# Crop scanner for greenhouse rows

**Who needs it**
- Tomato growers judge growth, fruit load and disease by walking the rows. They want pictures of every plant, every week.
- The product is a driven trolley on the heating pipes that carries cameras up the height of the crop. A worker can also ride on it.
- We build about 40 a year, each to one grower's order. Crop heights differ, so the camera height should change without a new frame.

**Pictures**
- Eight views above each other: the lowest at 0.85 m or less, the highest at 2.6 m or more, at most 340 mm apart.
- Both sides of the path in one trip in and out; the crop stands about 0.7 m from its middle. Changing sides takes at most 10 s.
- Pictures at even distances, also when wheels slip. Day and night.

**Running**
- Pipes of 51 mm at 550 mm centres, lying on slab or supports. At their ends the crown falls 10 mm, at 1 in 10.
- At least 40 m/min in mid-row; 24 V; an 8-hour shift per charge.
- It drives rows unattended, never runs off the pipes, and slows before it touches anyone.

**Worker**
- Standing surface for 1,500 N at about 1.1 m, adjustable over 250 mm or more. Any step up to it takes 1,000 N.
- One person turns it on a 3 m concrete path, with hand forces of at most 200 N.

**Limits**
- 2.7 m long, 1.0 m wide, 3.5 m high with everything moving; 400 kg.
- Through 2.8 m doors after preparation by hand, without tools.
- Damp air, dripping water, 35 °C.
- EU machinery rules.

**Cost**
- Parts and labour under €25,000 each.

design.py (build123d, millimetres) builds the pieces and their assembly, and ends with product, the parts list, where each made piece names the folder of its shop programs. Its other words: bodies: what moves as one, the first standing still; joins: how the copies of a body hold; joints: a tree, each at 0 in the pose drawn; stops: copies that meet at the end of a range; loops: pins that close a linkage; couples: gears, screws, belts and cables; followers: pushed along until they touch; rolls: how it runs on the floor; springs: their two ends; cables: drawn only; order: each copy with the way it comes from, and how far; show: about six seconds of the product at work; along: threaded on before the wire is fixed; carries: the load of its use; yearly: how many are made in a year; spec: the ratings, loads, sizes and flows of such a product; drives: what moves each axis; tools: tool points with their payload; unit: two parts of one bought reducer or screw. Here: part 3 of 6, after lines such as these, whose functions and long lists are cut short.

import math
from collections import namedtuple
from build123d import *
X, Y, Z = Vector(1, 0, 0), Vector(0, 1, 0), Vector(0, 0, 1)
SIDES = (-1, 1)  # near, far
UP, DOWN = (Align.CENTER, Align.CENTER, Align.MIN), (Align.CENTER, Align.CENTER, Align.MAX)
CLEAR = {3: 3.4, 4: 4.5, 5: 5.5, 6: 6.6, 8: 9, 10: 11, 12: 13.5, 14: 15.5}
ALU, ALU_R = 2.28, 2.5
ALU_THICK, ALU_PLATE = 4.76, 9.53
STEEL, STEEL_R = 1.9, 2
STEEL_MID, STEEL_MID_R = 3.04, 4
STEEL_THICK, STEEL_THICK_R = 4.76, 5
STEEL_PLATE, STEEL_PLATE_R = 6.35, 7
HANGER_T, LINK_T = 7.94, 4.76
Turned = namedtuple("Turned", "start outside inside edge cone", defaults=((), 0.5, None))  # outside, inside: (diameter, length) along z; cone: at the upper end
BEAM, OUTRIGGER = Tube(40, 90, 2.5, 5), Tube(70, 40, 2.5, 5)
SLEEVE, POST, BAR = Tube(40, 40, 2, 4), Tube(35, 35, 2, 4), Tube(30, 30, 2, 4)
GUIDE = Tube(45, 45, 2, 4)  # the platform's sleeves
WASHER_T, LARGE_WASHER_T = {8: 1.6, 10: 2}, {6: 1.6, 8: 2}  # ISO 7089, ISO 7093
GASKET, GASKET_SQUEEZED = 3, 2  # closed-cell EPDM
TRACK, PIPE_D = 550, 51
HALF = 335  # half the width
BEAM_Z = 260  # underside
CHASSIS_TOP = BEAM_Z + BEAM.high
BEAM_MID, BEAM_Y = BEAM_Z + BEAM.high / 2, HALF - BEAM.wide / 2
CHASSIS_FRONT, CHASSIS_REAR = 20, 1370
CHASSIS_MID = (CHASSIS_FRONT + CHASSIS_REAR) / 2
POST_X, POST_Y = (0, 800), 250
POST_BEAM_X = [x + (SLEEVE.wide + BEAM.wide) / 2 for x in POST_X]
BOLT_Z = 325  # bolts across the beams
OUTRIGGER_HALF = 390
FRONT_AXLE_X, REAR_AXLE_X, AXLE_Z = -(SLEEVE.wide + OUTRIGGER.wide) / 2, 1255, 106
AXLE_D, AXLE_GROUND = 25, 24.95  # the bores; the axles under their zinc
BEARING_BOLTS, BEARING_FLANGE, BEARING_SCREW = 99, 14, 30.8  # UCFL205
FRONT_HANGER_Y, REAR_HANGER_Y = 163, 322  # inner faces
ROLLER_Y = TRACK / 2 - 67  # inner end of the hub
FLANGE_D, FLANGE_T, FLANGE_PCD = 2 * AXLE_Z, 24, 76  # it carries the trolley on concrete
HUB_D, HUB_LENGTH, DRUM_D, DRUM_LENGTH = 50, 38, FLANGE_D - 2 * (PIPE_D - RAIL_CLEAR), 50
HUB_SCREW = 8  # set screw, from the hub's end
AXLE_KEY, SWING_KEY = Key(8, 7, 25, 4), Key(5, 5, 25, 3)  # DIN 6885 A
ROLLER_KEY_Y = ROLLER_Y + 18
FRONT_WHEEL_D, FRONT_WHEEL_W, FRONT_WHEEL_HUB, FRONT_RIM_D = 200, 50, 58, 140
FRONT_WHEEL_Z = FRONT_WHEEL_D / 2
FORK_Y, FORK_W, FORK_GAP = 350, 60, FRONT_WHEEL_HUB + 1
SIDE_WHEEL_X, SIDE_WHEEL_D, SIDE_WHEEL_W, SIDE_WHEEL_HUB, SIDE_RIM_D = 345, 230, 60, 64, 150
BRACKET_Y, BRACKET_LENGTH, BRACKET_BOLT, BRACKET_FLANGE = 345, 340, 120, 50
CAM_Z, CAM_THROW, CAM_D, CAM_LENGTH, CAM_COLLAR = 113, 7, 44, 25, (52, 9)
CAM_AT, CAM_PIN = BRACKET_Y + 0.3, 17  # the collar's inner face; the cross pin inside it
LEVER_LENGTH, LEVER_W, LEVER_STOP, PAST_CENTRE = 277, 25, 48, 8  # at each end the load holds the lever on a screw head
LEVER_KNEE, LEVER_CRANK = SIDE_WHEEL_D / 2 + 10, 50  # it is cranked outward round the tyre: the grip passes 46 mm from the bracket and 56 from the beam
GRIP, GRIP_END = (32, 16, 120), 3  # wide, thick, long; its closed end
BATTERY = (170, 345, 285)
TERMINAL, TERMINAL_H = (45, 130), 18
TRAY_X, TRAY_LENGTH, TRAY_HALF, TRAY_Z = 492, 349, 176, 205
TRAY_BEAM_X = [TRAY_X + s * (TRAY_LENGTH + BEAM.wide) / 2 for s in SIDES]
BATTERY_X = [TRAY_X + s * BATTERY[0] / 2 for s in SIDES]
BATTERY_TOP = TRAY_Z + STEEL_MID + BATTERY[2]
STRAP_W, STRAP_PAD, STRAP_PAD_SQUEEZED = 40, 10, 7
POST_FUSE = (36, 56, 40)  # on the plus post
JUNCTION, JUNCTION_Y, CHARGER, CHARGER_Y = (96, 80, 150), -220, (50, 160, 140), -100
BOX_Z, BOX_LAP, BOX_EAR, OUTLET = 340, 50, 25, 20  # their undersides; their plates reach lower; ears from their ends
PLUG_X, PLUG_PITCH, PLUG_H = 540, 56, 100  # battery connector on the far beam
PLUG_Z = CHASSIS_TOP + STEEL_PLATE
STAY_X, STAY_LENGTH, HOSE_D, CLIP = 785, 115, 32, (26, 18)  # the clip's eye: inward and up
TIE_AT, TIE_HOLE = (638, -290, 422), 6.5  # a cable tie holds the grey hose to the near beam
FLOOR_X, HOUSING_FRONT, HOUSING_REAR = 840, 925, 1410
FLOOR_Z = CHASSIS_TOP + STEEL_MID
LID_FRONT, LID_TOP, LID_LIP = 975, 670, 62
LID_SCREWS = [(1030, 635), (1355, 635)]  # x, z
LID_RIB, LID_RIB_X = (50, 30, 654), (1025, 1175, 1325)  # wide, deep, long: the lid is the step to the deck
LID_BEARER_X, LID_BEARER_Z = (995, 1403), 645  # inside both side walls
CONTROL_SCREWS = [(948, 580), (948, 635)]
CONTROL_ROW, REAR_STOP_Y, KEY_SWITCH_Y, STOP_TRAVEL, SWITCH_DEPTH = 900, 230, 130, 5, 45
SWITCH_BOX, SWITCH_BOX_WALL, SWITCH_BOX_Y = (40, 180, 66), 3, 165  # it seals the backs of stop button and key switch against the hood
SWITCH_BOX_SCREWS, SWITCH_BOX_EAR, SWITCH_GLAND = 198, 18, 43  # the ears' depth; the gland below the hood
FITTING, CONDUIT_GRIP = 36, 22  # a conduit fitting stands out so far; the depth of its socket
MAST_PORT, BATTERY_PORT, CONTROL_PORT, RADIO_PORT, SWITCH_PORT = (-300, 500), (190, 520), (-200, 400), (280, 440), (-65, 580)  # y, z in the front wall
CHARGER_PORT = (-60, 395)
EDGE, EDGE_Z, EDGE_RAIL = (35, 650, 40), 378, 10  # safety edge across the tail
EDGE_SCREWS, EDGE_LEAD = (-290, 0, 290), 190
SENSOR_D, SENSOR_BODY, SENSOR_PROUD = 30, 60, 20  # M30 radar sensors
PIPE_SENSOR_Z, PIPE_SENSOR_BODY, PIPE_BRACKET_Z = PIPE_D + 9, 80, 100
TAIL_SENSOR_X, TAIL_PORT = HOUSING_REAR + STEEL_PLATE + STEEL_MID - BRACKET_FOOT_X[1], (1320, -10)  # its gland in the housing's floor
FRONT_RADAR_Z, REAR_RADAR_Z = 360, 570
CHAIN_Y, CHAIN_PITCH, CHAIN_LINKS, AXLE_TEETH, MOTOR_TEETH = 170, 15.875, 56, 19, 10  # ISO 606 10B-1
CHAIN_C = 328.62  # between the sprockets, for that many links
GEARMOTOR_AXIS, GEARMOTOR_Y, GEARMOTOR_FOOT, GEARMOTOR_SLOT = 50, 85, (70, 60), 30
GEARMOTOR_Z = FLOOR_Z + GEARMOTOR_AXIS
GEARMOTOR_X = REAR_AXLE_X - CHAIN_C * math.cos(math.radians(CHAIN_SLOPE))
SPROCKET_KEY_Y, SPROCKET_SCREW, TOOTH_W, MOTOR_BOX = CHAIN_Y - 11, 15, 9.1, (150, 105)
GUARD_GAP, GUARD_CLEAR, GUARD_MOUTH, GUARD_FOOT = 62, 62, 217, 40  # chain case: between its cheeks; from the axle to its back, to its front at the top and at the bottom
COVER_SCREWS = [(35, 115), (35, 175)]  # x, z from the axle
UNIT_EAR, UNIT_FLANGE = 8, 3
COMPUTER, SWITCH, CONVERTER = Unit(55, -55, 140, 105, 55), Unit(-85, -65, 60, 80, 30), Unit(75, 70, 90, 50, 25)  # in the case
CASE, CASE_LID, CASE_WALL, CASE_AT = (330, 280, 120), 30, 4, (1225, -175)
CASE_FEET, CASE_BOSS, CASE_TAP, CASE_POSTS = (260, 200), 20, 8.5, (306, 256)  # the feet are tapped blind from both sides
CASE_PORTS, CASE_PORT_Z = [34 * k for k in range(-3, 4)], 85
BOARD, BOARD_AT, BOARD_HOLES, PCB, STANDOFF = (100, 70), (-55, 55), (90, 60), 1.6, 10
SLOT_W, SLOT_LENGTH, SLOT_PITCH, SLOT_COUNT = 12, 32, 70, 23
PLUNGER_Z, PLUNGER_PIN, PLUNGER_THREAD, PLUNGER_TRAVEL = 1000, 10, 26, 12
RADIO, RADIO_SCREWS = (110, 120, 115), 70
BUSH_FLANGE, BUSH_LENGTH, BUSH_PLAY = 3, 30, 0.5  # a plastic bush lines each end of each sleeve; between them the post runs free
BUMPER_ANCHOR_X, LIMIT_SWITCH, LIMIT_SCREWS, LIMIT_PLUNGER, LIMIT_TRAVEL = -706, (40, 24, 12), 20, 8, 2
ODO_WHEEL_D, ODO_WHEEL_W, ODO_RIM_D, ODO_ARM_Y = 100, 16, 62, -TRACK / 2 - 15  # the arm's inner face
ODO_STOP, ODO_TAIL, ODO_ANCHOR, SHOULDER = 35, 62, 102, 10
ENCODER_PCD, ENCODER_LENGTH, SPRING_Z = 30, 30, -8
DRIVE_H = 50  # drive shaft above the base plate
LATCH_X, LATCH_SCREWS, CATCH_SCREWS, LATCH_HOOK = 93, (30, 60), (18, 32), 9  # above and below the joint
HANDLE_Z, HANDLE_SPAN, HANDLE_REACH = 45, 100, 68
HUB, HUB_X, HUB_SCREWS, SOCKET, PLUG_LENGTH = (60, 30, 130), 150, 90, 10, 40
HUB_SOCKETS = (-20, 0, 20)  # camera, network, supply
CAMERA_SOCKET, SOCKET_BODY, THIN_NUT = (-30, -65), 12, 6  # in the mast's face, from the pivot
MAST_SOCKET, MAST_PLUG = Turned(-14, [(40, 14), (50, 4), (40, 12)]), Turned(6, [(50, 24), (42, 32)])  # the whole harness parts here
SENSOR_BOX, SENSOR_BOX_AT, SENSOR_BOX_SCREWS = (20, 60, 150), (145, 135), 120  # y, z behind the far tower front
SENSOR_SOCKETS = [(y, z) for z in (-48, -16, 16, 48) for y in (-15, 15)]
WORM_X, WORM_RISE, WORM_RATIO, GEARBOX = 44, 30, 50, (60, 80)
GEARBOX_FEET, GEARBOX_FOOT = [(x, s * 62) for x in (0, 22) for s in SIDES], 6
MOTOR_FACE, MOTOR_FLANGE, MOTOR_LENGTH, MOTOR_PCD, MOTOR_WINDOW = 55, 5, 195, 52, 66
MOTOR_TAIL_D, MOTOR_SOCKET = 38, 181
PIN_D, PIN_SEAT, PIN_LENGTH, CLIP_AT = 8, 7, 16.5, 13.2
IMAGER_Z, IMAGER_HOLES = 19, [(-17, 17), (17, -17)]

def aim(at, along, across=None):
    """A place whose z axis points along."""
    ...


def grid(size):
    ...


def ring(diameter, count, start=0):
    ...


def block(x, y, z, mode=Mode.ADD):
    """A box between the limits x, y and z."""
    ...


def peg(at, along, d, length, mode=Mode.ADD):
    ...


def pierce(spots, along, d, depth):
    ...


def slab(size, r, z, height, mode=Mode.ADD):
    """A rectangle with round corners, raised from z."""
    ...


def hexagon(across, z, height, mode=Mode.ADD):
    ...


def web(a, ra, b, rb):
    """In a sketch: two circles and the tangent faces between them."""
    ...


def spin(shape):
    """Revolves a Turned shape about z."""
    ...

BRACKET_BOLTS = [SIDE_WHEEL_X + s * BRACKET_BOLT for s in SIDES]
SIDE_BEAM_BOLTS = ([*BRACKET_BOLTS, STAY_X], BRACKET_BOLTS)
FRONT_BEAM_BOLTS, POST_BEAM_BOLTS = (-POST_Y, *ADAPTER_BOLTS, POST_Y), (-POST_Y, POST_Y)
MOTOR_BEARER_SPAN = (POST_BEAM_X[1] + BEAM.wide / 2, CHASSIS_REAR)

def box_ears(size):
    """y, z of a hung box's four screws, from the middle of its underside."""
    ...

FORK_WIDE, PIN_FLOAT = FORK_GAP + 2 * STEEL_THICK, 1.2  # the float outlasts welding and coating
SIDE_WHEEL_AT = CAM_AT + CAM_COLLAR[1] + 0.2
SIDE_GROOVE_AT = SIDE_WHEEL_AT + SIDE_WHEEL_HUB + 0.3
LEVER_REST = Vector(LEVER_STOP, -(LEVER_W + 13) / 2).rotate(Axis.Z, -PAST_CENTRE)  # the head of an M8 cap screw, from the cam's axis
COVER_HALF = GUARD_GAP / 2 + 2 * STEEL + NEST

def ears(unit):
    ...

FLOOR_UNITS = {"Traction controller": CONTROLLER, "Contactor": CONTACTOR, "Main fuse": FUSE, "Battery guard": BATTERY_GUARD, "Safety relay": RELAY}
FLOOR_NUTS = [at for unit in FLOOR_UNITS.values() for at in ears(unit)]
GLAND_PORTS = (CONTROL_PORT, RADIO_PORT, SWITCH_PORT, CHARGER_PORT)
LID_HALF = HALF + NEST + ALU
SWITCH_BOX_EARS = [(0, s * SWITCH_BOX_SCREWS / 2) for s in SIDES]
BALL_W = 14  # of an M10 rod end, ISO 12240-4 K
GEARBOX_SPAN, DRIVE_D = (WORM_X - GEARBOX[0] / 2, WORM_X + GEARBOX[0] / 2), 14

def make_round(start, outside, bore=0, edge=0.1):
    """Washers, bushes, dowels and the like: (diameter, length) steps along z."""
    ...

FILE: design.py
def make_key(key):
    """It lies along z, with its seat on x = 0."""
    with BuildPart() as part:
        with BuildSketch(Plane(origin=(0, 0, 0), x_dir=Z, z_dir=X)):
            SlotOverall(key.length, key.wide)
        extrude(amount=key.high)
    return part.part


def make_circlip(groove, thick):
    with BuildPart() as clip:
        with BuildSketch():
            with Locations((0, 0.5)):
                Circle(groove / 2 + 2)
            with Locations(*[(s * 3.6, -groove / 2 - 1) for s in SIDES]):
                Circle(2.2)
                Circle(0.9, mode=Mode.SUBTRACT)
            Circle(groove / 2, mode=Mode.SUBTRACT)
            Rectangle(3, groove, align=(Align.CENTER, Align.MAX), mode=Mode.SUBTRACT)
        extrude(amount=thick)
    return clip.part


def make_spring_pin(length=30):
    with BuildPart() as pin:
        spin(Turned(-length / 2, [(4, length)], [(2.4, length)], 0.25))
        block((-0.25, 0.25), (-2, 0), (-length / 2, length / 2), Mode.SUBTRACT)
    return pin.part


def make_r_clip():
    """Its straight leg lies along x in the pin's cross hole."""
    wire, length = 1.6, 36
    grip, loop, bend, y = (PIN_D + wire) / 2 + 0.05, 2.4 * wire, 2 * wire, 3.2 * wire
    x = math.sqrt((grip + bend) ** 2 - y**2)
    back = -x - math.sqrt((bend + loop) ** 2 - (y - loop) ** 2)
    f, g, tip = loop / (loop + bend), grip / (grip + bend), length + back - loop - wire / 2
    with BuildPart() as clip:
        with BuildLine() as path:
            Line((tip, 0), (back, 0))
            arc = TangentArc((back, 0), (back + f * (-x - back), loop + f * (y - loop)), tangent=(-1, 0))
            for end in ((-g * x, g * y), (g * x, g * y), (x + 0.77 * bend, y - 0.64 * bend)):
                arc = TangentArc(arc @ 1, end, tangent=arc % 1)
        with BuildSketch(Plane((tip, 0, 0), z_dir=-X)):
            Circle(wire / 2)
        sweep(path=path.line)
    return clip.part


def make_shoulder_screw():
    with BuildPart() as screw:
        spin(Turned(-11, [(6, 8.4), (4.6, 2.6), (8, SHOULDER), (13, 5.5)], edge=0.2))
        hexagon(4, SHOULDER + 5.5, -3.3, Mode.SUBTRACT)
    return screw.part


def make_spring_anchor(reach):
    return make_round(-4.5, [(5, 4.5), (8, 1.5), (6, reach + 2), (9, 1.5)])


def make_standoff():
    with BuildPart() as standoff:
        hexagon(5.5, 0, STANDOFF)
        Cylinder(1.5, 4.5, align=DOWN)
        pierce([(0, 0, STANDOFF)], -Z, 3, 7)
    return standoff.part


def make_tube_plug(tube):
    inside = (tube.wide - 2 * tube.wall, tube.high - 2 * tube.wall)
    with BuildPart() as plug:
        slab(tube, tube.r, 0, 4)
        fillet(plug.edges().group_by(Axis.Z)[-1], 1.5)
        slab([size - 2 for size in inside], tube.r - tube.wall, 0, -12)
        for z in (-3, -7, -11):  # ribs, as squeezed
            slab([size + 0.08 for size in inside], tube.r - tube.wall + 0.04, z, 1)
        slab([size - 6 for size in inside], 1, 0, -12, Mode.SUBTRACT)
    return plug.part


def make_guide_bush():
    """Its flange lies on z = 0."""
    with BuildPart() as bush:
        slab(GUIDE, GUIDE.r, 0, BUSH_FLANGE)
        slab([GUIDE.wide - 2 * GUIDE.wall + 0.08] * 2, GUIDE.r - GUIDE.wall + 0.04, 0, -BUSH_LENGTH)  # as squeezed
        slab([POST.wide + 2 * BUSH_PLAY] * 2, POST.r, -BUSH_LENGTH, BUSH_LENGTH + BUSH_FLANGE, Mode.SUBTRACT)
    return bush.part


def make_hose_clip(d, eye, screw):
    with BuildPart() as clip:
        block((-10, 10), (-10, eye[0]), (0, 2))
        peg((-10, *eye), X, d + 4, 20)
        pierce([(-10, *eye)], X, d + 0.5, 20)
        pierce([(0, 0, 0)], Z, screw + 0.4, 2)
    return clip.part


def make_cable_tie():
    """Its push mount stands on z = 0, and its loop goes round the grey hose."""
    eye, strap, wide = (TIE_AT[1] + BEAM_Y, TIE_AT[2] - CHASSIS_TOP), 1.8, 7.6
    with BuildPart() as tie:
        for more, mode in ((strap, Mode.ADD), (0, Mode.SUBTRACT)):
            with BuildSketch(Plane.YZ):
                web((0, 8), 2 + more, eye, HOSE_D / 2 + 2 + more)
            extrude(amount=wide / 2, both=True, mode=mode)
        block((-6, 6), (-6, 6), (0, 6))
        peg((0, 0, 0), -Z, TIE_HOLE + 0.08, 8)  # its ribs, as squeezed
    return tie.part


def make_slot_grommet():
    with BuildPart() as grommet:
        for z, thick, more in ((0, 1.5, 4), (-POST.wall, POST.wall, 0), (-POST.wall - 1.5, 1.5, 4)):
            with BuildSketch(Plane.XY.offset(z)):
                SlotOverall(SLOT_LENGTH + more, SLOT_W + more)
                SlotOverall(SLOT_LENGTH - 3, SLOT_W - 3, mode=Mode.SUBTRACT)
            extrude(amount=thick)
    return grommet.part


def make_gland(d, across, high, bore, thread=8):
    with BuildPart() as gland:
        Cylinder(0.48 * across, high, align=UP)
        fillet(gland.edges().group_by(Axis.Z)[-1], (0.48 * across - bore / 2) * 0.7)
        hexagon(across, 0, 0.22 * high)
        hexagon(across, 0.32 * high, 0.3 * high)
        Cylinder(d / 2, thread, align=DOWN)
        Cylinder(bore / 2, 4 * high, mode=Mode.SUBTRACT)
    return gland.part


def make_conduit_fitting(d):
    """Its socket grips and seals a conduit of this size."""
    with BuildPart() as fitting:
        add(make_gland(d, d + 10, FITTING, d - 6, 12))
        pierce([(0, 0, FITTING)], -Z, d + 0.2, CONDUIT_GRIP)
    return fitting.part


# ======================================================================== running gear and travel drive

def make_bearing_housing():
    with BuildPart() as housing:
        with BuildSketch():
            for s in SIDES:
                web((0, 0), 34, (0, s * BEARING_BOLTS / 2), 15.5)
        extrude(amount=BEARING_FLANGE)
        with Locations((0, 0, BEARING_FLANGE)):
            Cone(32, 31, 13, align=UP)
        peg((0, 0, 20), X, 6, 40)  # grease nipple
        pierce([(0, 0, 0)], Z, 33.8, 27)
        pierce([(0, s * BEARING_BOLTS / 2, 0) for s in SIDES], Z, 16, BEARING_FLANGE)
    return housing.part


def make_bearing_ring():
    with BuildPart() as inner:
        spin(Turned(1.7, [(33.7, 34.1)], [(AXLE_D, 34.1)]))
        for way in (X, Y):
            pierce([(0, 0, BEARING_SCREW)], way, 6, 17)
    return inner.part


def pitch_radius(teeth):
    return CHAIN_PITCH / 2 / math.sin(math.pi / teeth)


def make_sprocket(teeth, bore, hub, key, key_top):
    """A gap and the keyway point along +x, the hub along +z."""
    r = pitch_radius(teeth)
    with BuildPart() as sprocket:
        with BuildSketch(mode=Mode.PRIVATE) as gap:
            web((r, 0), 5.15, (r + 6, 0), 8)
        with BuildSketch():
            Circle(r + 3.4)
            with PolarLocations(0, teeth):
                add(gap.sketch, mode=Mode.SUBTRACT)
        extrude(amount=TOOTH_W / 2, both=True)
        peg((0, 0, 0), Z, hub, 30 - TOOTH_W / 2)
        pierce([(0, 0, -TOOTH_W)], Z, bore, 40)
        block((0, key_top), (-key / 2, key / 2), (-TOOTH_W, 30), Mode.SUBTRACT)
        pierce([(0, 0, SPROCKET_SCREW)], X, 6, hub)
    return sprocket.part


def chain_pins():
    """The axle's sprocket turns about the origin, the motor's about (CHAIN_C, 0)."""
    big, small = pitch_radius(AXLE_TEETH), pitch_radius(MOTOR_TEETH)
    lean = math.degrees(math.asin((big - small) / CHAIN_C))
    run, wrap = CHAIN_C * math.cos(math.radians(lean)) / CHAIN_PITCH, MOTOR_TEETH * (0.5 - lean / 180)
    motor, pins = X * CHAIN_C, []
    for k in range(CHAIN_LINKS):
        if k < run:
            pins.append(Vector(k * CHAIN_PITCH, big).rotate(Axis.Z, -lean))
        elif k < run + wrap:
            pins.append(motor + (Y * small).rotate(Axis.Z, -lean - (k - run) * 360 / MOTOR_TEETH))
        elif k < 2 * run + wrap:
            pins.append(motor + Vector((run + wrap - k) * CHAIN_PITCH, -small).rotate(Axis.Z, lean))
        else:
            pins.append((-Y * big).rotate(Axis.Z, lean - (k - 2 * run - wrap) * 360 / AXLE_TEETH))
    return pins


def make_chain():
    pins = chain_pins()
    middles = [Location((a + b) / 2, (0, 0, math.degrees(math.atan2(b.Y - a.Y, b.X - a.X)))) for a, b in zip(pins, pins[1:] + pins[:1])]
    with BuildPart() as chain:
        for links, z, high in ((middles[::2], 4.85, 14.7), (middles[1::2], 6.65, 13.7)):  # inner and outer plates
            with BuildSketch(*[Plane.XY.offset(s * z - 1.8 * (s < 0)) for s in SIDES]):
                with Locations(*links):
                    SlotCenterToCenter(CHAIN_PITCH, high)
            extrude(amount=1.8)
        with Locations(*pins):
            Cylinder(5.08, 9.7)
    return chain.part


def make_travel_gearmotor():
    """The origin lies on the output's axis, in the middle of the gearbox."""
    with BuildPart() as motor:
        block((-50, 50), (-45, 45), (-GEARMOTOR_AXIS, 70))
        fillet(motor.edges().filter_by(Axis.Y), 6)
        peg((45, 0, 30), X, 100, 200)
        peg((245, 0, 30), X, 84, 38)  # brake
        block((MOTOR_BOX[0] - 30, MOTOR_BOX[0] + 30), (-25, 25), (70, MOTOR_BOX[1]))  # terminal box
        peg((0, 45, 0), Y, 44, 8)
        pierce([(0, -20, 0)], Y, 20.1, 80)
        pierce([(x, y, -GEARMOTOR_AXIS) for x, y in grid(GEARMOTOR_FOOT)], Z, 8, 18)
    return motor.part


def make_travel_gearmotor_shaft():
    with BuildPart() as shaft:
        spin(Turned(-5, [(20, CHAIN_Y - GEARMOTOR_Y + 24.9)]))
        block((0, 12.5), (-3, 3), (-2, 23))  # key
    return shaft.part


def make_tyre(d, wide, rim, hub):
    with BuildPart() as tyre:
        with Locations((0, 0, hub / 2)):
            Cylinder(d / 2, wide)
            fillet(tyre.edges().filter_by(GeomType.CIRCLE), 0.22 * wide)
            Cylinder(rim / 2, wide, mode=Mode.SUBTRACT)
    return tyre.part


def make_front_wheel():
    inside = FRONT_RIM_D / 2 - 5
    with BuildPart() as centre:
        with Locations((0, 0, FRONT_WHEEL_HUB / 2)):
            Cylinder(FRONT_RIM_D / 2, FRONT_WHEEL_W)
            Cylinder(inside, FRONT_WHEEL_W, mode=Mode.SUBTRACT)
            Cylinder(inside + 1, 5)
            with PolarLocations(inside / 2 + 1, 8):
                Box(inside, 4, 0.75 * FRONT_WHEEL_W)
            Cylinder(21.5, FRONT_WHEEL_HUB)
            Cylinder(10, FRONT_WHEEL_HUB, mode=Mode.SUBTRACT)
    return centre.part


def make_side_wheel():
    inside = SIDE_RIM_D / 2 - 4
    with BuildPart() as rim:
        with Locations((0, 0, SIDE_WHEEL_HUB / 2)):
            Cylinder(SIDE_RIM_D / 2, SIDE_WHEEL_W)
            Cylinder(inside, SIDE_WHEEL_W, mode=Mode.SUBTRACT)
        peg((0, 0, SIDE_WHEEL_HUB - 16), Z, 2 * inside + 2, 5)
        peg((0, 0, 0), Z, 46, SIDE_WHEEL_HUB)
        pierce([(x, y, 0) for x, y in ring(98, 6, 30)], Z, 26, SIDE_WHEEL_HUB)
        pierce([(0, 0, 0)], Z, 20, SIDE_WHEEL_HUB)
    return rim.part


def make_plunger_body():
    with BuildPart() as body:
        Cylinder(8, PLUNGER_THREAD, align=DOWN)
        chamfer(body.edges().group_by(Axis.Z)[0], 0.9)
        hexagon(19, 0, 8)
        Cylinder(PLUNGER_PIN / 2 + 0.03, 4 * PLUNGER_THREAD, mode=Mode.SUBTRACT)
    return body.part


def make_plunger_pin():
    return make_round(-PLUNGER_THREAD - PLUNGER_TRAVEL, [(PLUNGER_PIN, PLUNGER_THREAD + PLUNGER_TRAVEL + 8.3), (19, 15), (31, 14)], edge=0.8)


def make_catch_pin():
    with BuildPart() as pin:
        spin(Turned(-PLUNGER_THREAD - PLUNGER_TRAVEL, [(PLUNGER_PIN, PLUNGER_THREAD + PLUNGER_TRAVEL + 8.3), (19, 26)], edge=0.8))
        peg((-34, 0, 32), X, 20, 68)  # T-handle
    return pin.part


def make_rod_end():
    with BuildPart() as body:
        peg((0, -5.25, 0), Y, 28, 10.5)
        fillet(body.edges().filter_by(GeomType.CIRCLE), 1.5)
        peg((0, 0, -11), -Z, 10, 37)
        Sphere(9.55, mode=Mode.SUBTRACT)
    return body.part


def make_rod_end_ball():
    with BuildPart() as ball:
        Sphere(9.52)
        Box(20, BALL_W, 20, mode=Mode.INTERSECT)
        pierce([(0, -BALL_W, 0)], Y, 10, 2 * BALL_W)
    return ball.part


# ======================================================================== electrics

def make_battery():
    with BuildPart() as battery:
        slab([size - 4 for size in BATTERY], 6, 0, BATTERY[2] - 30)
        slab(BATTERY, 8, BATTERY[2] - 30, 30)
        slab((BATTERY[0] - 2, BATTERY[1] - 2), 6, 0, 20)
        chamfer(battery.edges().group_by(Axis.Z)[0], 3)
        for s in SIDES:
            peg((TERMINAL[0], s * TERMINAL[1], BATTERY[2]), Z, 20, TERMINAL_H)
            block((-60, -10), (s * 70, s * 150), (BATTERY[2], BATTERY[2] + 5))  # vent covers
    return battery.part


def make_post_fuse():
    with BuildPart() as fuse:
        slab(POST_FUSE, 5, 0, POST_FUSE[2])
        pierce([(0, 0, 0)], Z, 20, TERMINAL_H)
    return fuse.part


def make_terminal_boot():
    with BuildPart() as boot:
        Cylinder(14, TERMINAL_H + 4, align=UP)
        fillet(boot.edges().group_by(Axis.Z)[-1], 3)
        pierce([(0, 0, 0)], Z, 19.4, TERMINAL_H)  # stretched 3% over the post
        slab((10, 18), 4.5, TERMINAL_H, 4, Mode.SUBTRACT)
    return boot.part

def make_battery_pad():
    with BuildPart() as pad:
        Box(2 * BATTERY[0] - 20, STRAP_W, STRAP_PAD, align=DOWN)
    return pad.part


def make_unit(unit, screw):
    with BuildPart() as box:
        slab((unit.length, unit.wide), 4, 0, unit.high - 8)
        block((8 - unit.length / 2, unit.length / 2 - 8), (-9, 9), (0, unit.high))  # terminals
        slab((unit.length + 4 * UNIT_EAR, 20), 4, 0, UNIT_FLANGE)
        pierce([(s * (unit.length / 2 + UNIT_EAR), 0, 0) for s in SIDES], Z, CLEAR[screw], UNIT_FLANGE)
    return box.part


def make_hung_box(size, inlet=False):
    """Its back lies on x = 0, its underside on z = 0."""
    with BuildPart() as box:
        block((0, size[0]), (-size[1] / 2, size[1] / 2), (0, size[2]))
        fillet(box.edges().filter_by(Axis.X), 6)
        with Locations(*[(UNIT_FLANGE / 2, y, z) for y, z in box_ears(size)]):
            Box(UNIT_FLANGE, 2 * UNIT_EAR, 2 * UNIT_EAR)
        pierce([(0, y, z) for y, z in box_ears(size)], X, CLEAR[4], UNIT_FLANGE)
        for s in SIDES:
            peg((size[0] * 0.75, s * size[1] / 4, size[2]), Z, 24, OUTLET)
        if inlet:  # for the mains lead, under a cap
            peg((size[0] / 2, size[1] / 2, size[2] / 2), Y, 34, 12)
            peg((size[0], CHARGER_PORT[0] - CHARGER_Y, CHARGER_PORT[1] - BOX_Z), X, 15, 12)  # gland of the inhibit lead
    return box.part


def make_battery_connector():
    with BuildPart() as connector:
        slab((40, 30), 4, 0, 70)
        slab((PLUG_PITCH + 16, 24), 4, 0, UNIT_FLANGE)
        peg((0, 0, 70), Z, 29, PLUG_H - 70)
        pierce([(s * PLUG_PITCH / 2, 0, 0) for s in SIDES], Z, CLEAR[5], UNIT_FLANGE)
    return connector.part


def case_shell(high, floor):
    slab(CASE, 10, 0, high)
    slab([size - 2 * CASE_WALL for size in CASE], 6, floor, high - CASE_WALL, Mode.SUBTRACT)
    with Locations(*grid((CASE_POSTS[0] + 2, CASE_POSTS[1] + 2))):
        Cylinder(8, high, align=UP)


def make_case():
    with BuildPart() as case:
        case_shell(CASE[2], CASE_WALL)
        with Locations(*grid(CASE_FEET)):
            Cylinder(7, CASE_BOSS, align=UP)
        pierce([(x, y, z) for x, y in grid(CASE_FEET) for z in (0, CASE_BOSS - CASE_TAP)], Z, 5, CASE_TAP)
        pierce([(x, y, CASE[2]) for x, y in grid(CASE_POSTS)], -Z, 5, 14)
        pierce([(-CASE[0] / 2, y, CASE_PORT_Z) for y in CASE_PORTS], X, 20.3, CASE_WALL)
    return case.part


def make_case_lid():
    with BuildPart() as lid:
        case_shell(CASE_LID, 0)
        pierce([(x, y, 0) for x, y in grid(CASE_POSTS)], Z, CLEAR[5], CASE_LID)
    return lid.part


def make_switch_body(d=22, bezel=30, rim=9):
    """A one-piece panel device; it goes through its hole from the front."""
    with BuildPart() as body:
        spin(Turned(-SWITCH_DEPTH, [(d - 2, SWITCH_DEPTH - 22), (d, 22), (bezel, rim)]))
        pierce([(0, 0, rim)], -Z, 16.3, rim + 4)
    return body.part


def make_stop_head():
    with BuildPart() as head:
        peg((0, 0, 20), Z, 40, 19)
        fillet(head.edges().group_by(Axis.Z)[-1], 9)
        peg((0, 0, STOP_TRAVEL - 4), Z, 16, 24)
    return head.part


def make_switch_grip(size):
    """A key, lever or knob on its stem."""
    with BuildPart() as grip:
        peg((0, 0, -4), Z, 16, 14)
        slab(size, min(size[:2]) / 2 - 0.5, 10, size[2])
    return grip.part


def make_radio():
    with BuildPart() as radio:
        slab(RADIO, 8, 0, RADIO[2])
        fillet(radio.edges().group_by(Axis.Z)[-1], 5)
        block((0, RADIO[0] / 2 + 30), (-45, 45), (0, 80))  # connector hood
        pierce([(0, s * RADIO_SCREWS / 2, 0) for s in SIDES], Z, 6, 14)
    return radio.part


def make_climate_sensor():
    """In a louvred radiation shield."""
    return make_round(-14, [(20, 14), (46, 30), *[step for _ in range(6) for step in ((34, 4), (50, 7))]], edge=1)


def make_encoder():
    """Its flange lies on z = 0, the shaft points to -z."""
    with BuildPart() as encoder:
        spin(Turned(-4, [(20, 4), (38, ENCODER_LENGTH)]))
        pierce([(0, 0, -4)], Z, 8.1, 16)
        pierce([(x, y, 0) for x, y in ring(ENCODER_PCD, 3)], Z, 3, 7)
    return encoder.part


def make_odometer_hub():
    with BuildPart() as hub:
        spin(Turned(0, [(ODO_RIM_D, ODO_WHEEL_W), (20, 8)], [(8, ODO_WHEEL_W + 8)]))
        pierce([(x, y, 0) for x, y in ring(40, 5)], Z, 12, ODO_WHEEL_W)
        pierce([(0, 0, ODO_WHEEL_W + 4)], X, 4, 10)
    return hub.part


HUB_PORTS = [(x, HUB[1] / 2, s * HUB[2] / 2) for x in HUB_SOCKETS for s in SIDES]


def make_hub():
    """Its back lies on y = 0; three M12 sockets point up, three down, and one through the wall."""
    with BuildPart() as hub:
        block((-HUB[0] / 2, HUB[0] / 2), (0, HUB[1]), (-HUB[2] / 2, HUB[2] / 2))
        fillet(hub.edges().filter_by(Axis.Y), 3)
        for at in HUB_PORTS:
            peg(at, Z * at[2], 12, SOCKET)
        peg((0, 0, 0), -Y, 16, ALU + 4)
        pierce([(0, 0, s * HUB_SCREWS / 2) for s in SIDES], Y, 4, 9)
    return hub.part


def make_sensor_box():
    """Its back lies on x = 0; the two trunk cables leave at its top."""
    with BuildPart() as box:
        block((0, SENSOR_BOX[0]), (-SENSOR_BOX[1] / 2, SENSOR_BOX[1] / 2), (-SENSOR_BOX[2] / 2, SENSOR_BOX[2] / 2))
        fillet(box.edges().filter_by(Axis.X), 5)
        for y, z in SENSOR_SOCKETS:
            peg((SENSOR_BOX[0], y, z), X, 12, SOCKET)
        pierce([(0, 0, s * SENSOR_BOX_SCREWS / 2) for s in SIDES], X, 4, 9)
    return box.part


SOCKET_REACH = ALU + THIN_NUT + SOCKET


def make_panel_socket():
    """It goes in from behind, with its lead on; its shoulder lies on z = 0."""
    with BuildPart() as socket:
        hexagon(16, -SOCKET_BODY, SOCKET_BODY)
        peg((0, 0, 0), Z, 12, SOCKET_REACH)
    return socket.part


MAST_SOCKET_FACE, MAST_PLUG_END = (shape.start + sum(length for d, length in shape.outside) for shape in (MAST_SOCKET, MAST_PLUG))


def make_mast_socket():
    with BuildPart() as socket:
        spin(MAST_SOCKET)
    return socket.part


def make_mast_plug():
    with BuildPart() as plug:
        spin(MAST_PLUG)
        pierce([(0, 0, 0)], Z, MAST_SOCKET.outside[-1][0], MAST_SOCKET_FACE)
        pierce([(0, 0, 0)], Z, HOSE_D - 6, MAST_PLUG_END)
        pierce([(0, 0, MAST_PLUG_END)], -Z, HOSE_D + 0.2, CONDUIT_GRIP)
    return plug.part


def make_limit_switch():
    """It lies on z = 0, and its plunger points along +x."""
    with BuildPart() as switch:
        slab(LIMIT_SWITCH, 2, 0, LIMIT_SWITCH[2])
        pierce([(s * LIMIT_SCREWS / 2, 0, 0) for s in SIDES], Z, 4, 9)
        pierce([(LIMIT_SWITCH[0] / 2, 0, LIMIT_SWITCH[2] / 2)], -X, 7.1, 7)
    return switch.part


def make_limit_plunger():
    """Held in by the bumper's stud."""
    with BuildPart() as plunger:
        peg((LIMIT_SWITCH[0] / 2 - 6, 0, LIMIT_SWITCH[2] / 2), X, 7, LIMIT_PLUNGER + 6)
    return plunger.part


def make_edge_rail():
    with BuildPart() as rail:
        block((0, EDGE_RAIL), (-EDGE[1] / 2, EDGE[1] / 2), (-EDGE[2] / 2, EDGE[2] / 2))
        pierce([(0, y, 0) for y in EDGE_SCREWS], X, 5, EDGE_RAIL)
    return rail.part


def make_safety_edge():
    with BuildPart() as edge:
        block((EDGE_RAIL, EDGE[0]), (-EDGE[1] / 2, EDGE[1] / 2), (-EDGE[2] / 2, EDGE[2] / 2))
        fillet(edge.edges().filter_by(Axis.Y).group_by(Axis.X)[-1], 16)
    return edge.part


def make_m12_plug(grip=((13, 16), (9, PLUG_LENGTH - 30))):
    with BuildPart() as plug:
        spin(Turned(0, [(15, 14), *grip]))
        pierce([(0, 0, 0)], Z, 12, SOCKET - 2)
        if grip:
            pierce([(0, 0, 0)], Z, 6.2, PLUG_LENGTH)
    return plug.part


def make_imager():
    with BuildPart() as imager:
        slab((40, 40), 2, 0, PCB)
        slab((17, 17), 1, PCB, 10)
        peg((0, 0, PCB), Z, 14, 26)  # M12 x 0.5 lens
        block((-6, 6), (-4, 4), (-3, 0))  # socket for the camera's cable
        block((12, 18), (-12, -4), (PCB, PCB + 4))  # strobe socket
        pierce([(x, y, 0) for x, y in IMAGER_HOLES], Z, 2.4, PCB)
    return imager.part


# ======================================================================== swing drive and mast fittings

def make_worm_gearbox():
    """The origin lies in the middle of the hollow output shaft, which runs along x."""
    x, y = (size / 2 for size in GEARBOX)
    with BuildPart() as box:
        block((-x, x), (-y, y), (-DRIVE_H, WORM_RISE + 10))
        fillet(box.edges().filter_by(Axis.X).group_by(Axis.Z)[-1], 12)
        block((-9, x), (-69, 69), (-DRIVE_H, GEARBOX_FOOT - DRIVE_H))
        peg((0, -MOTOR_FACE, WORM_RISE), Y, 44, MOTOR_FACE + y + 4)
        peg((0, -MOTOR_FACE, WORM_RISE), Y, MOTOR_PCD + 10, 8)
        pierce([(-x, 0, 0)], X, 25.1, 2 * x)
        pierce([(-8.1, 0, 0)], X, 44, 16.2)
        pierce([(0, -MOTOR_FACE, WORM_RISE)], Y, 16.1, MOTOR_FACE + y - 4)
        pierce([(a, -MOTOR_FACE, WORM_RISE + b) for a, b in ring(MOTOR_PCD, 4, 45)], Y, 4, 8)
        pierce([(a, b, -DRIVE_H) for a, b in GEARBOX_FEET], Z, CLEAR[6], GEARBOX_FOOT)
    return box.part


def make_worm_wheel():
    with BuildPart() as wheel:
        spin(Turned(-GEARBOX[0] / 2, [(25, GEARBOX[0] / 2 - 8), (43.6, 16), (25, GEARBOX[0] / 2 - 8)], [(DRIVE_D, GEARBOX[0])], 0.3))
        block((0, 9.3), (-SWING_KEY.wide / 2, SWING_KEY.wide / 2), (-GEARBOX[0], GEARBOX[0]), Mode.SUBTRACT)
    return wheel.part


def flatted(d, z, length, mode=Mode.ADD):
    """A shaft with one flat."""
    with BuildSketch(Plane.XY.offset(z)) as section:
        Circle(d / 2)
        with Locations((d - 1, 0)):
            Rectangle(d, d, mode=Mode.SUBTRACT)
    extrude(section.sketch, length, mode=mode)


def make_worm():
    with BuildPart() as worm:
        spin(Turned(1, [(16, MOTOR_FACE + GEARBOX[1] / 2 - 5.1)]))
        flatted(8, 1, 20, Mode.SUBTRACT)
    return worm.part


def make_swing_motor():
    """Its flange lies on z = 0; gear head, motor and encoder follow toward -z."""
    with BuildPart() as motor:
        spin(Turned(-MOTOR_LENGTH, [(MOTOR_TAIL_D, 28), (41, 100), (42, MOTOR_LENGTH - 128 - MOTOR_FLANGE), (MOTOR_PCD + 10, MOTOR_FLANGE)]))
        peg((0, 0, -MOTOR_SOCKET), -Y, 12, MOTOR_TAIL_D / 2 + SOCKET)
        pierce([(0, 0, 0)], -Z, 8.1, 20)
        pierce([(x, y, 0) for x, y in ring(MOTOR_PCD, 4, 45)], -Z, CLEAR[4], MOTOR_FLANGE)
    return motor.part


def make_swing_motor_shaft():
    with BuildPart() as shaft:
        peg((0, 0, 0), -Z, 8, 19.9)
        flatted(8, 0, 20)
    return shaft.part


def make_latch():
    """Closed. It lies on z = 0 with y up, and the joint at y = 0."""
    with BuildPart() as latch:
        block((-9, 9), (LATCH_SCREWS[0] - 8, LATCH_SCREWS[1] + 8), (0, 8))
        block((-12, 12), (LATCH_SCREWS[0] - 12, LATCH_SCREWS[1] + 22), (8, 11))  # lever
        block((-15, 15), (-LATCH_HOOK - 3, LATCH_SCREWS[0] + 10), (5, 8))  # bail
        block((-12, 12), (-LATCH_HOOK, LATCH_SCREWS[0] - 8), (5, 8), Mode.SUBTRACT)
        pierce([(0, y, 0) for y in LATCH_SCREWS], Z, 4, 7)
    return latch.part


def make_latch_catch():
    with BuildPart() as catch:
        block((-9, 9), (-CATCH_SCREWS[1] - 7, -3), (0, 4.5))
        block((-9, 9), (-LATCH_HOOK, -3), (0, 11))
        pierce([(0, -y, 0) for y in CATCH_SCREWS], Z, 4, 4.5)
    return catch.part


def make_handle():
    """Its feet stand on x = 0, one at the origin."""
    with BuildPart() as handle:
        with BuildLine(Plane.XZ) as path:
            FilletPolyline((0, 0), (HANDLE_REACH - 6, 0), (HANDLE_REACH - 6, HANDLE_SPAN), (0, HANDLE_SPAN), radius=18)
        with BuildSketch(Plane.YZ):
            Circle(6)
        sweep(path=path.line)
        pierce([(0, 0, z) for z in (0, HANDLE_SPAN)], X, 5, 12)
    return handle.part


# ======================================================================== assembly: where each copy goes, and in which order

PLACES, BODIES, JOINS, JOINTS, LOOPS, GROUPS = {}, {"chassis": []}, [], [], [], []


def xyz(vector):
    return [round(value, 3) for value in Vector(vector)]


def listed(one_or_more):
    return list(one_or_more) if isinstance(one_or_more, (list, tuple)) else [one_or_more]


class Bench:
    """Pieces that are put together aside, in a frame of their own."""

    def __init__(self, name, frame=Location(), body="chassis"):
        self.name, self.frame, self.body, self.steps = name, frame, body, []

    def within(self, frame, body=None):
        """The same bench, seen from another frame."""
        bench = Bench(self.name, self.frame * frame, body or self.body)
        bench.steps = self.steps
        return bench

    def point(self, *at):
        return (self.frame * Location(Vector(*at))).position

    def way(self, along):
        return self.point(along) - self.point(0, 0, 0)

    def step(self, copies, way, travel=100, path=None):
        how = {"path": [xyz(self.way(move)) for move in path]} if path else {"from": xyz(self.way(way)), "travel": travel}
        self.steps.append({"put": copies, **how})

    def note(self, name, place, body=None):
        PLACES.setdefault(name, []).append(self.frame * place)
        copy = f"{name}-{len(PLACES[name])}"
        BODIES.setdefault(body or self.body, []).append(copy)
        return copy

    def put(self, name, places, way=Z, travel=100, path=None, body=None, **joins):
        """Copies of one piece in one step; joins are given as kind=copies."""
        copies = [self.note(name, place, body) for place in listed(places)]
        self.step(copies, way, travel, path)
        for kind, others in joins.items():
            JOINS.extend([copy, other, kind] for copy in copies for other in listed(others))
        return copies

    def unit(self, parts, way, travel=100, path=None):
        """The parts of one bought unit: (name, place) or (name, place, body)."""
        copies = [self.note(*part) for part in parts]
        self.step(copies, way, travel, path)
        return copies

    def fit(self, name, spots, out, travel=30, path=None, **joins):
        """Round parts that bear at these spots and come from the side that out points to."""
        return self.put(name, [aim(at, out) for at in spots], out, travel, path, **joins)

    def screws(self, name, spots, out, path=None):
        return self.fit(name, spots, out, float(name.split("x")[-1]) + 5, path)

    def bolts(self, name, spots, out, grip, path=None):
        self.screws(name, spots, out, path)
        self.fit("Lock nut " + name.split()[-1].split("x")[0], [Vector(at) - out * grip for at in spots], -out)

    def through(self, name, nut, at, out, wall, travel=60):
        """A threaded fitting in a wall, with its nut behind."""
        self.fit(name, [at], out, travel)
        self.fit(nut, [Vector(at) - out * wall], -out, 20)

    def sensor(self, name, at, out, wall, length=SENSOR_BODY, proud=SENSOR_PROUD):
        """An M30 sensor between two nuts."""
        self.fit(name, [Vector(at) + out * proud], out, length)
        self.fit("Sensor nut", [at], out, proud + 5)
        self.fit("Sensor nut", [Vector(at) - out * wall], -out, length - proud)

    def pipe_sensor(self, at):
        self.sensor("Pipe sensor", at, -Z, STEEL_MID, PIPE_SENSOR_BODY, PIPE_BRACKET_Z - PIPE_SENSOR_Z)

    def nutted(self, name, place, nuts, way=Z, travel=100, **joins):
        """A sheet whose clinch nuts are set on the press before it goes in; nuts: (spots, the side that they stand on)."""
        b = Bench(f"{name.lower()} {len(PLACES.get(name, [])) + 1}", self.frame, self.body)
        sheet = b.put(name, place, **joins)
        for spots, out in nuts:
            b.fit("Clinch nut M5", spots, out, 10, press=sheet)
        self.mount(b, way, travel)
        return sheet

    def stiffen(self, tube, bolt, length, spots, out, name=None):
        """Welds crush tubes into a box section."""
        self.fit(name or f"Crush tube M{bolt} x {length}", spots, out, length + 5, weld=tube)

    def switch(self, name, grip, at, out, wall, body=None):
        self.unit([(name, aim(at, out)), (grip, aim(at, out), body)], out, 60)
        self.fit("Ring nut", [Vector(at) - out * wall], -out, 50)
        if body:
            self.joint(body, "slide", at, -out, [0, STOP_TRAVEL])

    def mount(self, group, way, travel=100, path=None):
        GROUPS.append({"group": group.name, "steps": group.steps})
        self.step(["@" + group.name], way, travel, path)

    def joint(self, moves, kind, at, axis, limits=None, on=None, name=None, **more):
        JOINTS.append({"name": name or moves, "type": kind, "on": on or self.body, "moves": moves, "at": xyz(self.point(at)), "axis": xyz(self.way(axis)), **({"range": limits} if limits else {}), **more})


def upright(at, facing=X):
    """For a flat piece whose y is up: its x points along facing."""
    return aim(at, facing.cross(Z), facing)


def turned(side):
    return Rot(0, 0, 90 + 90 * side)


CHAIN_CASE = upright((REAR_AXLE_X, CHAIN_Y - 3, AXLE_Z))
JUNCTION_FRAME = Pos(TRAY_BEAM_X[0] - BEAM.wide / 2 - STEEL_THICK, JUNCTION_Y, BOX_Z) * Rot(0, 0, 180)
CHARGER_FRAME = Pos(TRAY_BEAM_X[1] + BEAM.wide / 2 + STEEL_THICK, CHARGER_Y, BOX_Z)


def weld_chassis(b):
    front = b.put("Front beam", Pos(POST_BEAM_X[0], 0, BEAM_MID))
    sides = [b.put(name, Pos(CHASSIS_MID, s * BEAM_Y, BEAM_MID), Y * s, weld=front)[0] for s, name in zip(SIDES, ("Near beam", "Far beam"))]
    trays = b.put("Tray beam", [Pos(x, 0, BEAM_MID) for x in TRAY_BEAM_X], weld=sides)
    rear = b.put("Post beam", Pos(POST_BEAM_X[1], 0, BEAM_MID), weld=sides)
    tail = b.put("Rear beam", Pos(CHASSIS_REAR + BEAM.wide / 2, 0, BEAM_MID), X, weld=sides)
    for beam, x, row in zip((front, rear), POST_BEAM_X, (FRONT_BEAM_BOLTS, POST_BEAM_BOLTS)):
        b.stiffen(beam, 10, BEAM.wide, [(x + BEAM.wide / 2, y, BOLT_Z) for y in row], X)
    for s, side, row in zip(SIDES, sides, SIDE_BEAM_BOLTS):
        b.stiffen(side, 10, BEAM.high, [(x, s * BEAM_Y, CHASSIS_TOP) for x in row], Z)
    for x, tray in zip(TRAY_BEAM_X, trays):
        b.stiffen(tray, 8, BEAM.high, [(x, 0, CHASSIS_TOP)], Z)
    sockets = [b.put("Post socket", [Pos(x, s * POST_Y, BEAM_MID) for s in SIDES], weld=beam) for x, beam in zip(POST_X, (front, rear))]
    outrigger = b.put("Outrigger", Pos(FRONT_AXLE_X, 0, BEAM_Z + OUTRIGGER.high / 2), -X, weld=sockets[0])
    b.put("Axle hanger", [upright((FRONT_AXLE_X, y, AXLE_Z), -X) for y in (-FRONT_HANGER_Y - HANGER_T, FRONT_HANGER_Y)], -Z, weld=outrigger)
    for y, side in zip((-REAR_HANGER_Y, REAR_HANGER_Y + HANGER_T), sides):
        b.put("Axle hanger", upright((REAR_AXLE_X, y, AXLE_Z)), -Z, weld=side)
    b.put("Fork leg", [upright((FRONT_AXLE_X, s * FORK_Y + y, FRONT_WHEEL_Z)) for s in SIDES for y in (-FORK_GAP / 2, FORK_WIDE / 2)], -Z, weld=outrigger)
    b.put("Battery tray", Pos(TRAY_X, 0, TRAY_Z), -Z, weld=trays)
    for name, frame, tray in zip(("Junction plate", "Charger plate"), (JUNCTION_FRAME, CHARGER_FRAME), trays):
        b.put(name, frame * Pos(-STEEL_THICK, 0, 0), weld=tray)
    b.put("Connector pad", Pos(PLUG_X, BEAM_Y, CHASSIS_TOP), weld=sides[1])
    b.put("Sensor pad", aim((HOUSING_REAR, TRACK / 2, BEAM_MID), X, Z), X, weld=tail)
    bearer = b.put("Motor bearer", Pos(sum(MOTOR_BEARER_SPAN) / 2, GEARMOTOR_Y, CHASSIS_TOP - BAR.high / 2), weld=rear + tail)
    floor = b.nutted("Housing floor", Pos(HOUSING_FRONT, 0, CHASSIS_TOP), [([(*at, CHASSIS_TOP) for at in FLOOR_NUTS], -Z)], weld=sides + rear + tail + bearer)
    case, cheeks = b.within(CHAIN_CASE), []
    for s, z in zip(SIDES, (-GUARD_GAP / 2 - STEEL, GUARD_GAP / 2)):
        cheeks += case.nutted("Chain case cheek", Pos(0, 0, z), [([(*at, s * GUARD_GAP / 2) for at in COVER_SCREWS], -Z * s)], -Y, weld=floor)
    case.put("Chain case wall", Pos(0, 0, -GUARD_GAP / 2), -Y, weld=cheeks)
    nuts = [([(x, s * (HALF - STEEL), z) for x, z in LID_SCREWS + CONTROL_SCREWS], -Y * s) for s in SIDES]
    wall = b.nutted("Housing wall", Pos(HOUSING_FRONT, 0, FLOOR_Z), nuts, weld=floor)
    b.put("Housing front", Pos(HOUSING_FRONT, 0, FLOOR_Z), travel=330, weld=floor + wall)
    b.put("Lid bearer", [upright((HOUSING_FRONT, y, LID_BEARER_Z)) for y in (STEEL + STEEL_THICK - HALF, HALF - STEEL)], travel=40, weld=wall)
    for s, side in zip(SIDES, sides):
        b.put("Beam plug", aim((CHASSIS_FRONT, s * BEAM_Y, BEAM_MID), -X, Y), -X, 20, press=side)
        b.put("Beam plug", aim((CHASSIS_REAR + BEAM.wide / 2, s * HALF, BEAM_MID), Y * s, X), Y * s, 20, press=tail)
        b.put("Outrigger plug", aim((FRONT_AXLE_X, s * OUTRIGGER_HALF, BEAM_Z + OUTRIGGER.high / 2), Y * s, X), Y * s, 20, press=outrigger)


CHAIN = aim((REAR_AXLE_X, CHAIN_Y, AXLE_Z), -Y, Vector(GEARMOTOR_X - REAR_AXLE_X, 0, GEARMOTOR_Z - AXLE_Z))


def sprocket_frame(centre):
    """A sprocket about this point of the chain's frame, with a gap under one of the rollers."""
    on_teeth = [pin - centre for pin in chain_pins()]
    return CHAIN * aim(centre, Z, min(on_teeth, key=lambda pin: pin.length))


AXLE_SPROCKET, MOTOR_SPROCKET = sprocket_frame(Vector()), sprocket_frame(X * CHAIN_C)


def hang_axle(robot, name, x, hanger_y, slot, driven):
    body, keyed = name.lower(), Plane(AXLE_SPROCKET).x_dir
    b = Bench(body, aim((x, 0, AXLE_Z), Y, keyed), body)
    b.put(name, Location())
    seat = AXLE_D / 2 - AXLE_KEY.sunk
    if driven:
        b.put("Axle key", Pos(seat, 0, SPROCKET_KEY_Y), X, 20)
        b.put("Axle sprocket", aim(Z * CHAIN_Y, -Z, X), Z, 240)
        b.screws("Set screw M6x12", [(seat + AXLE_KEY.high + 12, 0, CHAIN_Y - SPROCKET_SCREW)], X)
        b.put("Axle key", [Pos(seat, 0, s * ROLLER_KEY_Y) for s in SIDES], X, 20)
    for s in SIDES:
        roller = Bench(f"{body} roller {s:+}", b.frame * aim(Z * s * ROLLER_Y, Z * s, X), body)
        roller.put("Roller drum", Location())
        roller.put("Roller flange", Pos(0, 0, HUB_LENGTH - FLANGE_T), -Z)
        roller.fit("Large washer M8", [(u, v, HUB_LENGTH - FLANGE_T) for u, v in ring(FLANGE_PCD, 3)], -Z)
        roller.screws("Cap screw M8x40", [(u, v, HUB_LENGTH - FLANGE_T - LARGE_WASHER_T[8]) for u, v in ring(FLANGE_PCD, 3)], -Z)
        bearing = b.within(b.frame.inverse() * aim((x, s * (hanger_y + HANGER_T), AXLE_Z), Y * s, slot))
        for outer in (False, True):  # the front bearings lie inside the rollers, the rear ones outside
            if outer != driven:
                b.mount(roller, Z * s, 200)
                roller_end = b.within(aim(Z * s * ROLLER_Y, Z * s, X))
                roller_end.screws("Set screw M8x12", [(0, AXLE_GROUND / 2 + 12, HUB_SCREW)], Y)
            else:
                bearing.unit([("Bearing housing", Location(), "chassis"), ("Bearing ring", Location())], Z, 130)
                for way in (X, Y):
                    bearing.screws("Set screw M6x5", [way * (AXLE_GROUND / 2 + 5) + Z * BEARING_SCREW], way)
    robot.mount(b, slot, 300)
    grip = HANGER_T + BEARING_FLANGE
    for s in SIDES:  # the nuts lie on the rollers' side, and are held there first
        out = Y * (s if driven else -s)
        heads = [Vector(x, s * (hanger_y + grip / 2), AXLE_Z + up * BEARING_BOLTS / 2) + out * grip / 2 for up in SIDES]
        robot.put("Lock nut M14", [aim(at - out * grip, -out, X) for at in heads], slot, 130)
        robot.screws("Hex bolt M14x45", heads, out)
    robot.joint(body, "hinge", (x, 0, AXLE_Z), -Y, name="travel" if driven else None)


def fit_floor_wheels(b):
    for s, side in zip(SIDES, ("near", "far")):
        body, hub = side + " front wheel", aim((FRONT_AXLE_X, s * (FORK_Y - FRONT_WHEEL_HUB / 2), FRONT_WHEEL_Z), Y * s)
        b.unit([("Front wheel", hub, body), ("Front tyre", hub, body)], -X, 200)
        b.joint(body, "hinge", hub.position, -Y)
        pin = b.within(aim((FRONT_AXLE_X, s * (FORK_Y + FORK_WIDE / 2), FRONT_WHEEL_Z), -Y * s))
        pin.put("Wheel pin", Location(), -Z)
        pin.put("Circlip 20", Pos(0, 0, FORK_WIDE + PIN_FLOAT + 0.05), Z, 6)
        b.put("Wheel bracket", Pos(SIDE_WHEEL_X, s * BRACKET_Y, BEAM_Z) * turned(s), Y * s)
        b.bolts("Hex bolt M10x110", [(x, s * BEAM_Y, CHASSIS_TOP) for x in BRACKET_BOLTS], Z, BEAM.high + STEEL_PLATE)


LIFT = upright((SIDE_WHEEL_X, 0, CAM_Z), X.rotate(Axis.Y, PAST_CENTRE))  # x along the lever, y toward the axle, z to the near side
LIFT_RANGE = [0, 180 + 2 * PAST_CENTRE]


def fit_lift_wheels(robot):
    robot.screws("Cap screw M8x12", [(SIDE_WHEEL_X - s * LEVER_REST.X, BRACKET_Y, CAM_Z + LEVER_REST.Y) for s in SIDES], Y)
    b, lift = Bench("side axle", LIFT, "lift"), robot.within(LIFT, "lift")
    axle = b.put("Side axle", Pos(0, CAM_THROW, 0))
    lever = Bench("lever cam", LIFT * aim(-Z * CAM_AT, -Z, -X), "lift")
    cam = lever.put("Lift cam", Location())
    arm = lever.within(Pos(0, 0, 1.2) * Rot(0, 0, 180))
    bar = arm.put("Lift lever", Location(), travel=20, weld=cam)
    arm.put("Lever grip", aim((LEVER_LENGTH, 0, LEVER_CRANK + STEEL_PLATE / 2), X, Y), X, GRIP[2], press=bar)
    b.mount(lever, -Z, 110)
    b.fit("Spring pin", [(0, CAM_THROW - 0.5, CAM_PIN - CAM_AT)], Y, 40, press=cam + axle)
    lift.mount(b, -Z, 2 * SIDE_GROOVE_AT)
    cam = lift.put("Lift cam", Pos(0, 0, CAM_AT), travel=110)
    lift.fit("Spring pin", [(0, CAM_THROW - 0.5, CAM_AT - CAM_PIN)], -Y, 160, press=cam + axle)
    lift.joint("lift", "hinge", (0, 0, 0), Z, LIFT_RANGE, on="chassis")
    for s, side in zip(SIDES, ("near", "far")):
        body, end = side + " side wheel", lift.within(aim((0, CAM_THROW, 0), -Z * s, X))
        end.unit([(name, Pos(0, 0, SIDE_WHEEL_AT), body) for name in ("Side wheel", "Side tyre")], Z)
        end.put("Circlip 20", Pos(0, 0, SIDE_GROOVE_AT + 0.05), Z, 20)
        end.joint(body, "hinge", (0, 0, SIDE_WHEEL_AT + SIDE_WHEEL_HUB / 2), -Z * s)


def guard_tail(b):
    b.unit([(name, Pos(HOUSING_REAR, 0, EDGE_Z)) for name in ("Edge rail", "Safety edge")], X)
    b.screws("Button screw M5x10", [(HOUSING_REAR - STEEL, y, EDGE_Z) for y in EDGE_SCREWS], -X)
    b.sensor("Radar sensor", (HOUSING_REAR, 0, REAR_RADAR_Z), X, STEEL)
    b.through("Gland M12", "Gland nut M12", (*TAIL_PORT, CHASSIS_TOP), -Z, STEEL_MID)


def fit_travel_drive(robot):
    b, centre = Bench("travel drive"), Vector(GEARMOTOR_X, GEARMOTOR_Y, GEARMOTOR_Z)
    b.unit([("Travel gearmotor", Pos(centre)), ("Travel gearmotor shaft", MOTOR_SPROCKET, "travel motor")], Z)
    shaft = b.within(MOTOR_SPROCKET, "travel motor")
    shaft.put("Motor sprocket", Location(), -Z, 40)
    shaft.screws("Set screw M6x5", [(17.5, 0, SPROCKET_SCREW)], X)
    robot.mount(b, Z, 330)
    feet = [(GEARMOTOR_X + x, GEARMOTOR_Y + y, CHASSIS_TOP) for x, y in grid(GEARMOTOR_FOOT)]
    robot.fit("Washer M8", feet, -Z)
    robot.screws("Hex bolt M8x20", [Vector(at) - Z * WASHER_T[8] for at in feet], -Z)
    robot.steps.append({"put": [robot.note("Chain", CHAIN)], "in_place": "opened"})
    case = robot.within(Pos(CHAIN_CASE.position))
    case.put("Chain cover", Location(), path=[X * 30, -Z * 320])
    for s in SIDES:
        case.screws("Button screw M5x8", [(x, s * COVER_HALF, z) for x, z in COVER_SCREWS], Y * s, [Y * s * 12, X * 50, -Z * 340])
    robot.joint("travel motor", "hinge", centre, -Y)


def screw_down(b, name, unit, z, screw):
    b.put(name, Pos(unit.x, unit.y, z), travel=330)
    b.screws(screw, [(x, y, z + UNIT_FLANGE) for x, y in ears(unit)], Z)


CASE_FRAME, CARRIER_TOP = Pos(*CASE_AT, FLOOR_Z), CASE_BOSS + ALU_THICK


def fit_electrics(robot):
    for name, unit in FLOOR_UNITS.items():
        screw_down(robot, name, unit, FLOOR_Z, "Cap screw M5x10")
    b = Bench("electronics case", CASE_FRAME)
    b.put("Electronics case", Location())
    for y in CASE_PORTS:
        b.through("Gland M20", "Gland nut M20", (-CASE[0] / 2, y, CASE_PORT_Z), -X, CASE_WALL)
    b.put("Carrier plate", Pos(0, 0, CASE_BOSS), travel=120)
    b.screws("Cap screw M5x12", [(x, y, CARRIER_TOP) for x, y in grid(CASE_FEET)], Z)
    for name, unit in (("Computer", COMPUTER), ("Network switch", SWITCH), ("Converter", CONVERTER)):
        screw_down(b, name, unit, CARRIER_TOP, "Cap screw M4x8")
    board = b.within(Pos(*BOARD_AT, CARRIER_TOP + STANDOFF))
    board.fit("Standoff", [(x, y, -STANDOFF) for x, y in grid(BOARD_HOLES)], Z)
    board.put("Swing board", Location())
    board.screws("Cap screw M3x6", [(x, y, PCB) for x, y in grid(BOARD_HOLES)], Z)
    b.put("Case lid", Pos(0, 0, CASE[2]))
    b.screws("Cap screw M5x40", [(x, y, CASE[2] + CASE_LID) for x, y in grid(CASE_POSTS)], Z)
    robot.mount(b, Z, 330)
    robot.screws("Cap screw M5x10", [b.point(x, y, -STEEL_MID) for x, y in grid(CASE_FEET)], -Z)
    robot.through("Conduit fitting", "Conduit nut", (HOUSING_FRONT, *MAST_PORT), -X, STEEL)
    robot.through("Conduit fitting M25", "Gland nut M25", (HOUSING_FRONT, *BATTERY_PORT), -X, STEEL)
    for port in GLAND_PORTS:
        robot.through("Gland M20", "Gland nut M20", (HOUSING_FRONT, *port), -X, STEEL)


STAY_TOP = Vector(STAY_X, -BEAM_Y, CHASSIS_TOP + STAY_LENGTH)
BATTERY_POSTS = [Vector(x - s * TERMINAL[0], y, BATTERY_TOP) for y in (-TERMINAL[1], TERMINAL[1]) for x, s in zip(BATTERY_X, SIDES)]  # two that are linked, plus, minus


def fit_supply(b):
    for name, frame, size in (("Junction box", JUNCTION_FRAME, JUNCTION), ("Charger", CHARGER_FRAME, CHARGER)):
        box = b.within(frame)
        box.put(name, Location())
        box.screws("Cap screw M4x8", [(UNIT_FLANGE, y, z) for y, z in box_ears(size)], X, [X * 60, Z * 200])
    batteries = [b.put("Battery", Pos(x, 0, TRAY_Z + STEEL_MID) * turned(s), travel=320, rests="Battery tray-1") for x, s in zip(BATTERY_X, SIDES)]
    b.put("Post fuse", Pos(BATTERY_POSTS[2]), clamp=batteries[0])
    for k in (0, 1, 3):
        b.put("Terminal boot", Pos(BATTERY_POSTS[k]), press=batteries[k % 2])
    strap = Bench("battery strap")
    band = strap.put("Battery strap", Pos(TRAY_X, 0, CHASSIS_TOP))
    strap.put("Battery pad", Pos(TRAY_X, 0, BATTERY_TOP + STRAP_PAD_SQUEEZED), -Z, 200, glue=band)
    b.mount(strap, Z, 200)
    b.bolts("Hex bolt M8x110", [(x, 0, CHASSIS_TOP + STEEL) for x in TRAY_BEAM_X], Z, BEAM.high + STEEL)
    b.put("Battery connector", Pos(PLUG_X, BEAM_Y, PLUG_Z))
    b.screws("Cap screw M5x8", [(PLUG_X + s * PLUG_PITCH / 2, BEAM_Y, PLUG_Z + UNIT_FLANGE) for s in SIDES], Z)
    b.put("Hose stay", Pos(STAY_X, -BEAM_Y, CHASSIS_TOP))
    b.screws("Hex bolt M10x110", [(STAY_X, -BEAM_Y, BEAM_Z)], -Z)
    b.put("Hose clip", Pos(STAY_TOP))
    b.screws("Button screw M8x12", [STAY_TOP + Z * 2], Z)
    b.put("Cable tie", Pos(TIE_AT[0], -BEAM_Y, CHASSIS_TOP), press="Near beam-1")


SWITCH_BOX_AT = Vector(CONTROL_ROW, SWITCH_BOX_Y, LID_TOP - ALU)

SWITCH_BOX_PORT = SWITCH_BOX_AT - Vector(0, SWITCH_BOX[1] / 2, SWITCH_GLAND)


def close_housing(robot):
    b = Bench("control hood")
    hood = b.put("Control hood", Pos(HOUSING_FRONT, 0, LID_TOP))
    b.put("Gutter", Pos(HOUSING_FRONT, 0, LID_TOP - ALU), X, 40, weld=hood)
    b.switch("Stop button", "Stop button head", (CONTROL_ROW, REAR_STOP_Y, LID_TOP), Z, ALU, "rear stop")
    b.switch("Key switch", "Switch key", (CONTROL_ROW, KEY_SWITCH_Y, LID_TOP), Z, ALU)
    box = Bench("switch box")
    box.put("Switch box", Pos(SWITCH_BOX_AT))
    box.through("Gland M20", "Gland nut M20", SWITCH_BOX_PORT, -Y, SWITCH_BOX_WALL)
    box.put("Switch box gasket", Pos(SWITCH_BOX_AT - Z * GASKET_SQUEEZED), travel=10)
    b.mount(box, -Z, 130)
    b.screws("Tapping screw 4.2x16", [SWITCH_BOX_AT + Vector(x, y, ALU) for x, y in SWITCH_BOX_EARS], Z)
    robot.mount(b, Z, 150)
    b = Bench("housing lid")
    lid = b.put("Housing lid", Pos(HOUSING_FRONT, 0, LID_TOP))
    b.put("Lid rib", [Pos(x, 0, LID_TOP - ALU) for x in LID_RIB_X], -Z, weld=lid)
    robot.mount(b, Z)
    for s in SIDES:
        robot.screws("Button screw M5x10", [(x, s * LID_HALF, z) for x, z in LID_SCREWS + CONTROL_SCREWS], Y * s)
